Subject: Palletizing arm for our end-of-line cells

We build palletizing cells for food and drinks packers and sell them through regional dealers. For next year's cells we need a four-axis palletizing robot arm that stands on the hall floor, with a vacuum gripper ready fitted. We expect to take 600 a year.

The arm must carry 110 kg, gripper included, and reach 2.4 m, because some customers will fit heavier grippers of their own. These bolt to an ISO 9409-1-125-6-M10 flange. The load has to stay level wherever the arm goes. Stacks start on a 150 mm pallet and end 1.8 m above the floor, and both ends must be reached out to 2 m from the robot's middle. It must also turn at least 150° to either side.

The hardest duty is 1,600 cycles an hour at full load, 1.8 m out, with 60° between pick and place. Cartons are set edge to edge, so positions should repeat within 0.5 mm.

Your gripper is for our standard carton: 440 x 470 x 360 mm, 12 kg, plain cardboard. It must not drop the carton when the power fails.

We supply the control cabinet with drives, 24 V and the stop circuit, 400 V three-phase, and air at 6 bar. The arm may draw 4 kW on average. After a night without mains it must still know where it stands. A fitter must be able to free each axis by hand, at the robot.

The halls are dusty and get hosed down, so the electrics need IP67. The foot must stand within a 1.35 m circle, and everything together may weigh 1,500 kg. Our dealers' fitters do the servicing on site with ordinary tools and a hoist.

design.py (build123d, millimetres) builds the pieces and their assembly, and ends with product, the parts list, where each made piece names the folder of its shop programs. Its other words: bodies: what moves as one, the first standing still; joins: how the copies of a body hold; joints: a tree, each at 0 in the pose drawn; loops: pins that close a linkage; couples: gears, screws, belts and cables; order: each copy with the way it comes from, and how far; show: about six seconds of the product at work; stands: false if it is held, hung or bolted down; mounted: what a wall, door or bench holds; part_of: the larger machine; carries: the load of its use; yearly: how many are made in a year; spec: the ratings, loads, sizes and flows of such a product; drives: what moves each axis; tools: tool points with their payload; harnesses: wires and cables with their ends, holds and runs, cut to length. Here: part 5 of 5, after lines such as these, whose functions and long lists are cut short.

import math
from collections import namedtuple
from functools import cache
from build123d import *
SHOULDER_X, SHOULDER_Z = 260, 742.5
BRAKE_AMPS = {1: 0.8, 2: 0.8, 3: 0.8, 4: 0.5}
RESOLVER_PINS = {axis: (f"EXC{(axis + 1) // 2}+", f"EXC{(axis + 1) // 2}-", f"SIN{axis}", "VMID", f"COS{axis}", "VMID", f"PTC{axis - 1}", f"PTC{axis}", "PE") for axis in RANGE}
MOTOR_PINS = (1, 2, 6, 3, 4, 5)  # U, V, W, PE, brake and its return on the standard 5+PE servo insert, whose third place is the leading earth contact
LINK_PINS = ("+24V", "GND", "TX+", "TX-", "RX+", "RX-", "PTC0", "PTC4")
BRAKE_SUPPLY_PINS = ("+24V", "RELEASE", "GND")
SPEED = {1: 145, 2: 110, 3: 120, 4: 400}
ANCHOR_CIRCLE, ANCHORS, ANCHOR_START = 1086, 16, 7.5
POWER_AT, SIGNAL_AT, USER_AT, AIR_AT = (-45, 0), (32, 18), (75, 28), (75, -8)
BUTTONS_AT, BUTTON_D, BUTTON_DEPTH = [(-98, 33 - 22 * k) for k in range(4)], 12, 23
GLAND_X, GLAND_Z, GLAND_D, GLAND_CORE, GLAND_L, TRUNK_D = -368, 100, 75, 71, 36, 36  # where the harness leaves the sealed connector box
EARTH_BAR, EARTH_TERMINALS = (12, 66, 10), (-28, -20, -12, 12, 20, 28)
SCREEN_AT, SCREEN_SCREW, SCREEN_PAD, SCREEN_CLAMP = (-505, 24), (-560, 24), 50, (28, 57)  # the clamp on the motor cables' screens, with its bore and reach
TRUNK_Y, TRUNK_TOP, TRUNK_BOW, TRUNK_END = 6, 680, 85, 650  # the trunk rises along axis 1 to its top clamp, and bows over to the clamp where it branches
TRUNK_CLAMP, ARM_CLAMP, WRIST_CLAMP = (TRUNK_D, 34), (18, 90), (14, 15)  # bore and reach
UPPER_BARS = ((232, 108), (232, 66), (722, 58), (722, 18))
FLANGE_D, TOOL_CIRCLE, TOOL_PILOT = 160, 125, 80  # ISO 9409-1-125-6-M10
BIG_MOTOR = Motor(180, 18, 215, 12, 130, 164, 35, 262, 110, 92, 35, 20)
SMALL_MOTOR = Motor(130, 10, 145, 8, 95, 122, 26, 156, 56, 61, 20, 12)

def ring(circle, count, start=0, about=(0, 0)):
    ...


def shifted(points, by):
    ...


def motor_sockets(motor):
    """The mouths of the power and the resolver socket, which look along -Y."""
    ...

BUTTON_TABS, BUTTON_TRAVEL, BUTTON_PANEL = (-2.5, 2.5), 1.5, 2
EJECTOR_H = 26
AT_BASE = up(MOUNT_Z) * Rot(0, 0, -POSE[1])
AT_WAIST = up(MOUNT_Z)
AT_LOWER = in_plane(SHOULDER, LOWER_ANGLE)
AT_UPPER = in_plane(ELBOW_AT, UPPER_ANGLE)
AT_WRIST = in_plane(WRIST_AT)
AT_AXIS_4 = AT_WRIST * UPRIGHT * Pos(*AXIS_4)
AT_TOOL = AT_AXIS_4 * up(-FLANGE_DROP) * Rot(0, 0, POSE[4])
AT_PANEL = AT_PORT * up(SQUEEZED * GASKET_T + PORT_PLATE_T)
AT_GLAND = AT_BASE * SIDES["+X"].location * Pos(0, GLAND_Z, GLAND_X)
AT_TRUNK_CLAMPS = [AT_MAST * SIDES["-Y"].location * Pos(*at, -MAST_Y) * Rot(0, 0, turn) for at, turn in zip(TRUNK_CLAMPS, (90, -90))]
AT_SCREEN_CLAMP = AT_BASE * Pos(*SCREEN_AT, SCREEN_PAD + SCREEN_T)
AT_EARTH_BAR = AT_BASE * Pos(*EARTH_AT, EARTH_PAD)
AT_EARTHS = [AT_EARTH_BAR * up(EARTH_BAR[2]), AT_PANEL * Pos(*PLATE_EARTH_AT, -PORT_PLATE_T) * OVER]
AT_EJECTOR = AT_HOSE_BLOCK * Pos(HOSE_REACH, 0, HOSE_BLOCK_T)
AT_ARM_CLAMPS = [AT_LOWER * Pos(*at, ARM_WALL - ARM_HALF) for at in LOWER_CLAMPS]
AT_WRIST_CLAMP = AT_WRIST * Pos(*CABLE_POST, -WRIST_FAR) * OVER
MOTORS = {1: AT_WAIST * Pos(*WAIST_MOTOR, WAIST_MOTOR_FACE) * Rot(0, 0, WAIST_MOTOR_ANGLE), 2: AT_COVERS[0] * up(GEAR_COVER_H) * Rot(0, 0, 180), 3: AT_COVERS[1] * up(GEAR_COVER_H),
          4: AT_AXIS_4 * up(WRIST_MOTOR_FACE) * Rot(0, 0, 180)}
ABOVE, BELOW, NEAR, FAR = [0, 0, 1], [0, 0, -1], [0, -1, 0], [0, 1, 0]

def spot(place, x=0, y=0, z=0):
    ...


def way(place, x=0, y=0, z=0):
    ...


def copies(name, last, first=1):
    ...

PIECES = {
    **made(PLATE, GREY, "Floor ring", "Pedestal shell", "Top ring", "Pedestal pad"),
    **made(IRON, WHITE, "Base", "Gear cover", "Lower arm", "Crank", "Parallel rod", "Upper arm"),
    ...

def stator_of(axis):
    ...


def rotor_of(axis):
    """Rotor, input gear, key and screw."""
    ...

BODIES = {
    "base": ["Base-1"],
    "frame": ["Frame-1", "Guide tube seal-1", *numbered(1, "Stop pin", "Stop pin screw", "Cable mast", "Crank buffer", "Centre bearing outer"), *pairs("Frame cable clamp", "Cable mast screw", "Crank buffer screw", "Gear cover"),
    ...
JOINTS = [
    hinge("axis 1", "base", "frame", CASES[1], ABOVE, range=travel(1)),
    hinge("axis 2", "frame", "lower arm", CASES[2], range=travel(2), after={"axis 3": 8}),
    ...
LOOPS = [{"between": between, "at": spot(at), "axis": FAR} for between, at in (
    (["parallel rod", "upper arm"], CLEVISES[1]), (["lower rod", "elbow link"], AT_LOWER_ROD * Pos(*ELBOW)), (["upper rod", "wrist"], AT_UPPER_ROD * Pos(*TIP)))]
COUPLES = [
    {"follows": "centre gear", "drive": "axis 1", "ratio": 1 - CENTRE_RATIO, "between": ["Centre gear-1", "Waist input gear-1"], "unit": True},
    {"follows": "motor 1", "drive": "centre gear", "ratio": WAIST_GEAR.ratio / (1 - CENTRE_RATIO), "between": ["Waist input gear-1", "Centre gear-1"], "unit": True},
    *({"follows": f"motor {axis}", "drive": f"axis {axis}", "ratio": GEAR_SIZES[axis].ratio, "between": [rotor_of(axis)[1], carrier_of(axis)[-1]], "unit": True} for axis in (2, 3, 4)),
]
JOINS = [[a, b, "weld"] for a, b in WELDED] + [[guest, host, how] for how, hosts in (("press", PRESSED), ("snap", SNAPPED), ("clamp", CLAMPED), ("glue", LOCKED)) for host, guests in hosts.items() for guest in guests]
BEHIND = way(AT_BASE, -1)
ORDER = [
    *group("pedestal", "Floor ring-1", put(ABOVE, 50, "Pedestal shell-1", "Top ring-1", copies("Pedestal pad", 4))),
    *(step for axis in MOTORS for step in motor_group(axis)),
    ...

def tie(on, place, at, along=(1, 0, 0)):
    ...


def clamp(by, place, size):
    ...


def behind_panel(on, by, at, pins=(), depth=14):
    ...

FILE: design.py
def motor_ends(axis, leaves=None):
    at, (motor, power) = MOTORS[axis], (SMALL_MOTOR, "M17 6") if axis == 4 else (BIG_MOTOR, "M23 6")
    return {f"{kind}{axis}": {"on": stator_of(axis)[0], "by": plug, "at": spot(at, *mouth), "out": way(at, y=-1), "row": way(at, 1), "keyed": "by label", **({"exit": leaves} if leaves else {})}
            for (kind, plug), mouth in zip((("motor", power), ("resolver", "M12 12")), motor_sockets(motor))}


def motor_cores(axis):
    """Net, colour, mm2, amps, and where the core ends in the connector box."""
    size, pair, amps = (0.75, 0.34, 4) if axis == 4 else (4, 0.34, 15)
    phases = ((f"U{axis}", "black"), (f"V{axis}", "brown"), (f"W{axis}", "grey"))
    return [*((net, colour, size, amps, f"power.{3 * axis - 3 + k}") for k, (net, colour) in enumerate(phases, 1)), ("PE", "green-yellow", size, 0, f"earth.{axis}"),
            *((net, colour, pair, BRAKE_AMPS[axis], f"brakes.{2 * axis - 2 + k}") for k, net, colour in ((1, f"BRAKE{axis}", "white"), (2, "GND", "blue")))]


def motor_tails(axis):
    return [[net, end, f"jackets.{6 * axis - 6 + k}", f"{size} mm2 {colour}", amps] for k, (net, colour, size, amps, end) in enumerate(motor_cores(axis), 1)]


def motor_cables(axis):
    cores = motor_cores(axis)
    return [
        {"kind": f"4G{cores[0][2]}+2x{cores[-1][2]} screened torsion robot cable 600 V", "d": 8.5 if axis == 4 else 12.5, "from": "jackets", "to": f"motor{axis}",
         "cores": [[net, str(6 * axis - 6 + k), str(MOTOR_PINS[k - 1]), f"{colour} {size} mm2", amps] for k, (net, colour, size, amps, _) in enumerate(cores, 1)]},
        {"kind": "9x0.14 screened twisted-pair torsion robot cable", "from": f"board{axis}", "to": f"resolver{axis}",  # the ninth is the screen's drain wire
         "cores": [[net, str(k), str(k), colour, 0.02] for k, (net, colour) in enumerate(zip(RESOLVER_PINS[axis], (*PAIR_COLOURS, "green-yellow")), 1)]},
    ]


def led(place, *points):
    return [spot(place, *point) for point in points]


def shoulder_runs(axis, side):
    """Out through the cheek's slot and up to the motor in a loop."""
    return [{"via": ["frame", length, *led(AT_WAIST, (x - 50, side * 45, 525), (x, side * 180, 490), (x, side * 380, 495), (x, side * 490, 535)), f"{kind}{axis}"], "cover": "white sleeve"}
            for kind, x, length in (("motor", SHOULDER_X - side * 14, 710), ("resolver", SHOULDER_X + side * 14, 730))]


def earth_lug(on, place, out):
    return {"on": on, "by": "ring M6", "at": spot(place, z=0.7), "out": out, "row": way(place, z=1)}


PAIR_COLOURS = ("white", "brown", "green", "yellow", "grey", "pink", "blue", "red")
POWER_PINS = [*((POWER_AT[0] + 7 * (k % 4 - 1.5), POWER_AT[1] + 12 * (1.5 - k // 4)) for k in range(15)), *shifted(((0, 29), (0, -29)), POWER_AT)]
BARED = 30  # how far the braids reach beyond the middle of their clamp
TOOL_CORES = (("TOOL", "brown"), ("IDLE", "white"), ("0V", "blue"), ("HELD", "black"), ("BLOW", "grey"))
HARNESSES = [{
    # Its ends go on to the connector plate while that is still off the base; the soldered ones of the other two harnesses are made on the bench.
    "name": "Arm", "after": "Connector gasket-1",
    "ends": {
        "power": behind_panel("Power socket-1", "spring", POWER_AT, POWER_PINS),
        "user": {**behind_panel("User socket-1", "M12 5", USER_AT), "row": ABOVE},
        "air": behind_panel("Air inlet-1", "fitting", AIR_AT),
        "earth": {"on": "Earth bar-1", "by": "ferrule", "at": spot(AT_EARTH_BAR, -EARTH_BAR[0] / 2, 0, EARTH_BAR[2] / 2), "out": BEHIND,
                  "pins": {str(k): spot(AT_EARTH_BAR, -EARTH_BAR[0] / 2, y, EARTH_BAR[2] / 2) for k, y in enumerate(EARTH_TERMINALS, 1)}},
        "plate": earth_lug("Earth stud-1", AT_EARTHS[1], way(AT_PANEL, -1)),
        "jackets": {"by": "strip", "at": spot(AT_SCREEN_CLAMP, -BARED, 0, SCREEN_CLAMP[1]), "along": BEHIND},
        "release": {"board": "Brake board-1", "ref": "J1"}, "brakes": {"board": "Brake board-1", "ref": "J2"},
        **{f"board{axis}": {"board": "Measurement board-1", "ref": f"J{axis + 2}", "keyed": "by label"} for axis in MOTORS},
        **motor_ends(1, BELOW), **motor_ends(2), **motor_ends(3), **motor_ends(4, way(Pos(), -1, 0, -1)),
        "ejector": {"on": "Ejector-1", "by": "fitting", "at": spot(AT_EJECTOR, 4, 0, EJECTOR_H), "out": ABOVE},
        "valves": {"on": "Ejector-1", "by": "spring", "at": spot(AT_EJECTOR, -8, 0, EJECTOR_H), "out": ABOVE, "row": way(AT_EJECTOR, y=1), "pitch": 3.5},
    },
    "holds": {
        "base": {"by": "Cable gland-1", "at": spot(AT_GLAND, z=GLAND_L / 2), "along": way(AT_GLAND, z=1)}, "screens": clamp("Screen clamp-1", AT_SCREEN_CLAMP, SCREEN_CLAMP),
        "top": clamp("Frame cable clamp-1", AT_TRUNK_CLAMPS[0], TRUNK_CLAMP), "frame": clamp("Frame cable clamp-2", AT_TRUNK_CLAMPS[1], TRUNK_CLAMP),
        "hub": clamp("Arm cable clamp-1", AT_ARM_CLAMPS[0], ARM_CLAMP), "window": clamp("Arm cable clamp-2", AT_ARM_CLAMPS[1], ARM_CLAMP),
        "beam": tie("Short cable bar-2", AT_UPPER * Pos(*UPPER_BARS[1]), (0, 15, 0), (1, -0.25, 0.3)),
        "tip": tie("Cable bar-2", AT_UPPER * Pos(*UPPER_BARS[3]), (0, 12, -85), (1, -0.1, -0.4)), "dress": tie("Cable bar-1", AT_UPPER * Pos(*UPPER_BARS[2]), (-6, 23, -100), (1, 0.4, -0.4)),
        "wrist": clamp("Wrist cable clamp-1", AT_WRIST_CLAMP, WRIST_CLAMP), "cuff": tie("Short cable bar-3", AT_EJECTOR, (-2, -1, EJECTOR_H + 42), BELOW),
    },
    "runs": [
        {"via": ["power", 140, "jackets"], "cover": "ties"}, ["jackets", BARED, "screens", 160, "base"],
        ["user", 300, *led(AT_BASE, (-490, -95, 145)), "base"], ["air", 335, *led(AT_BASE, (-510, -100, 125)), "base"],
        {"via": ["jackets", 225, *led(AT_BASE, (-560, 70, 130), (-500, 90, 110)), "earth"], "cover": "ties"}, ["power", 105, "plate"], ["power", 140, "release"], ["brakes", 105, "jackets"],
        *([f"board{axis}", 178 + 8 * axis, *led(AT_BASE, (-475, -18 - 16 * axis, 100)), "base"] for axis in MOTORS),
        ["base", 1000, *led(AT_BASE, (-220, 0, 70), (-110, 0, 50), (-32, 0, 82), (0, 0, 160)), *led(AT_WAIST, (0, 0, 300), (0, 0, 450)), "top"],
        {"via": ["top", 315, spot(AT_WAIST, TRUNK_BOW, TRUNK_Y, TRUNK_TOP + TRUNK_BOW + 9), "frame"], "cover": "ties"},
        *({"via": ["frame", length, *led(AT_WAIST, (185, 12, z + 50), (220, 60, z), (185, y, z - 5), (110, y + 15, z - 5), (30, y + 30, z)), end], "cover": "white sleeve"}
          for end, y, z, length in (("motor1", 115, 520, 560), ("resolver1", 100, 545, 530))),
        *shoulder_runs(2, 1), *shoulder_runs(3, -1),
        {"via": ["frame", 700, *led(AT_WAIST, (250, 5, 545), (330, 5, 650), (290, 5, 790)), "hub", 296, "window", 675, *led(AT_LOWER, (780, -45, 0)), *led(AT_UPPER, (70, 25, 0), (130, 80, 0)), "beam"], "cover": "blue sleeve"},
        ["beam", 530, *led(AT_UPPER, (480, 55, 5), (630, 40, -44)), "tip"], ["beam", 535, *led(AT_UPPER, (480, 62, 12), (625, 54, -44)), "dress"],
        *({"via": via, "cover": "white sleeve"} for via in (["tip", 430, spot(AT_WRIST, -130, 50, -170), "wrist"], ["wrist", 150, "motor4"], ["wrist", 180, "resolver4"])),
        {"via": ["dress", 900, *led(AT_AXIS_4, (-330, 160, 225), (-150, 215, 245), (-35, 275, 185), (0, 310, 60)), "cuff"], "cover": "conduit 29"},
        ["cuff", 43, "ejector"], ["cuff", 42, "valves"],
    ],
    "wires": [["PE", "power.16", "earth.5", "4 mm2 green-yellow"], ["PE", "power.17", "plate.1", "4 mm2 green-yellow"], *(wire for axis in MOTORS for wire in motor_tails(axis)),
              *([net, f"power.{12 + k}", f"release.{k}", f"0.75 mm2 {colour}", 2.9] for k, (net, colour) in enumerate(zip(BRAKE_SUPPLY_PINS, ("red", "orange", "blue")), 1))],
    "cables": [*(cable for axis in MOTORS for cable in motor_cables(axis)), {"kind": "PU hose 8x6", "d": 8, "from": "air", "to": "ejector"},
               {"kind": "5x0.25 torsion robot cable", "from": "user", "to": "valves", "cores": [[net, str(k), str(k), colour, 0.2] for k, (net, colour) in enumerate(TOOL_CORES, 1)]}],
}, {
    "name": "Link", "after": "Earth nut-1",
    "ends": {"signal": behind_panel("Signal socket-1", "solder", SIGNAL_AT, ring(11, 8, 0, SIGNAL_AT)), "link": {"board": "Measurement board-1", "ref": "J1", "after": "@connector plate"}},
    "runs": [{"via": ["signal", 145, "link"], "cover": "twisted"}],
    "wires": [[net, f"signal.{k}", f"link.{k}", f"AWG24 {colour}", 0.1] for k, (net, colour) in enumerate(zip(LINK_PINS, PAIR_COLOURS), 1)],
}, {
    "name": "Buttons", "after": "Earth nut-1",
    "ends": {"board": {"board": "Brake board-1", "ref": "J3", "after": "@connector plate"},
             **{f"button{axis}": behind_panel(f"Brake button body-{axis}", "solder", at, [(at[0] + x, at[1]) for x in BUTTON_TABS], BUTTON_DEPTH) for axis, at in zip(MOTORS, BUTTONS_AT)}},
    "runs": [{"via": ["board", 160 - 10 * axis, f"button{axis}"], "cover": "twisted"} for axis in MOTORS],
    "wires": [[net, f"board.{2 * axis - 2 + k}", f"button{axis}.{k}", f"AWG24 {colour}", BRAKE_AMPS[axis]] for axis in MOTORS for k, net, colour in ((1, "BUTTONS", "red"), (2, f"BRAKE{axis}", "brown"))],
}]


def pose(turn, lower, upper, flange, seconds):
    return {"move": {"axis 1": turn, "axis 2": lower, "axis 3": upper, "axis 4": flange}, "seconds": seconds}


# The motor's torque through the ratio at 80 per cent, or what the reducer bears if that is less.
# The rods share the arm's moment out between axis 2, axis 3 and the frame: 110 kg at rest, gripper included, asks 2600 N m of axis 2 at most, and 1600 of axis 3.
TORQUES = {1: (3100, 7000), 2: (3000, 7800), 3: (3000, 7000), 4: (270, 820)}

product = {
    "name": "Four-axis palletizing robot, 110 kg, 2.4 m",
    "yearly": 600,
    "pieces": PIECES,
    "bodies": BODIES,
    "joins": JOINS,
    "joints": JOINTS,
    "loops": LOOPS,
    "couples": COUPLES,
    "drives": [{"joint": f"axis {axis}", "by": [stator_of(axis)[2], rotor_of(axis)[0]], "rated": rated, "peak": peak, "speed": SPEED[axis], "brake": True} for axis, (rated, peak) in TORQUES.items()],
    "tools": [{"on": "Tool flange-1", "at": spot(AT_TOOL), "payload_kg": 110}],
    "carries": [{"on": ["Tool flange-1"], "newtons": 1080}],
    "harnesses": HARNESSES,
    "order": ORDER,
    "show": [pose(0, 12, -14, 0, 0.9), pose(50, 55, 0, -90, 1.4), pose(50, 78, 42, -90, 1.1), pose(50, 55, 0, -90, 1), pose(0, 12, -14, 0, 1.4), pose(0, 0, 0, 0, 0.8)],
    "stands": False,
    "mounted": ["Floor ring-1", *copies("Anchor", ANCHORS)],
    "part_of": "palletizing cell",
    # 925 kg of robot; the pedestal's 320 kg and the gripper's 22 kg are estimates.
    "spec": {"grams": 1267000, "volts": 400, "watts": 4000, "mates": [["Tool flange-1", f"PCD {TOOL_CIRCLE}"]]},
}
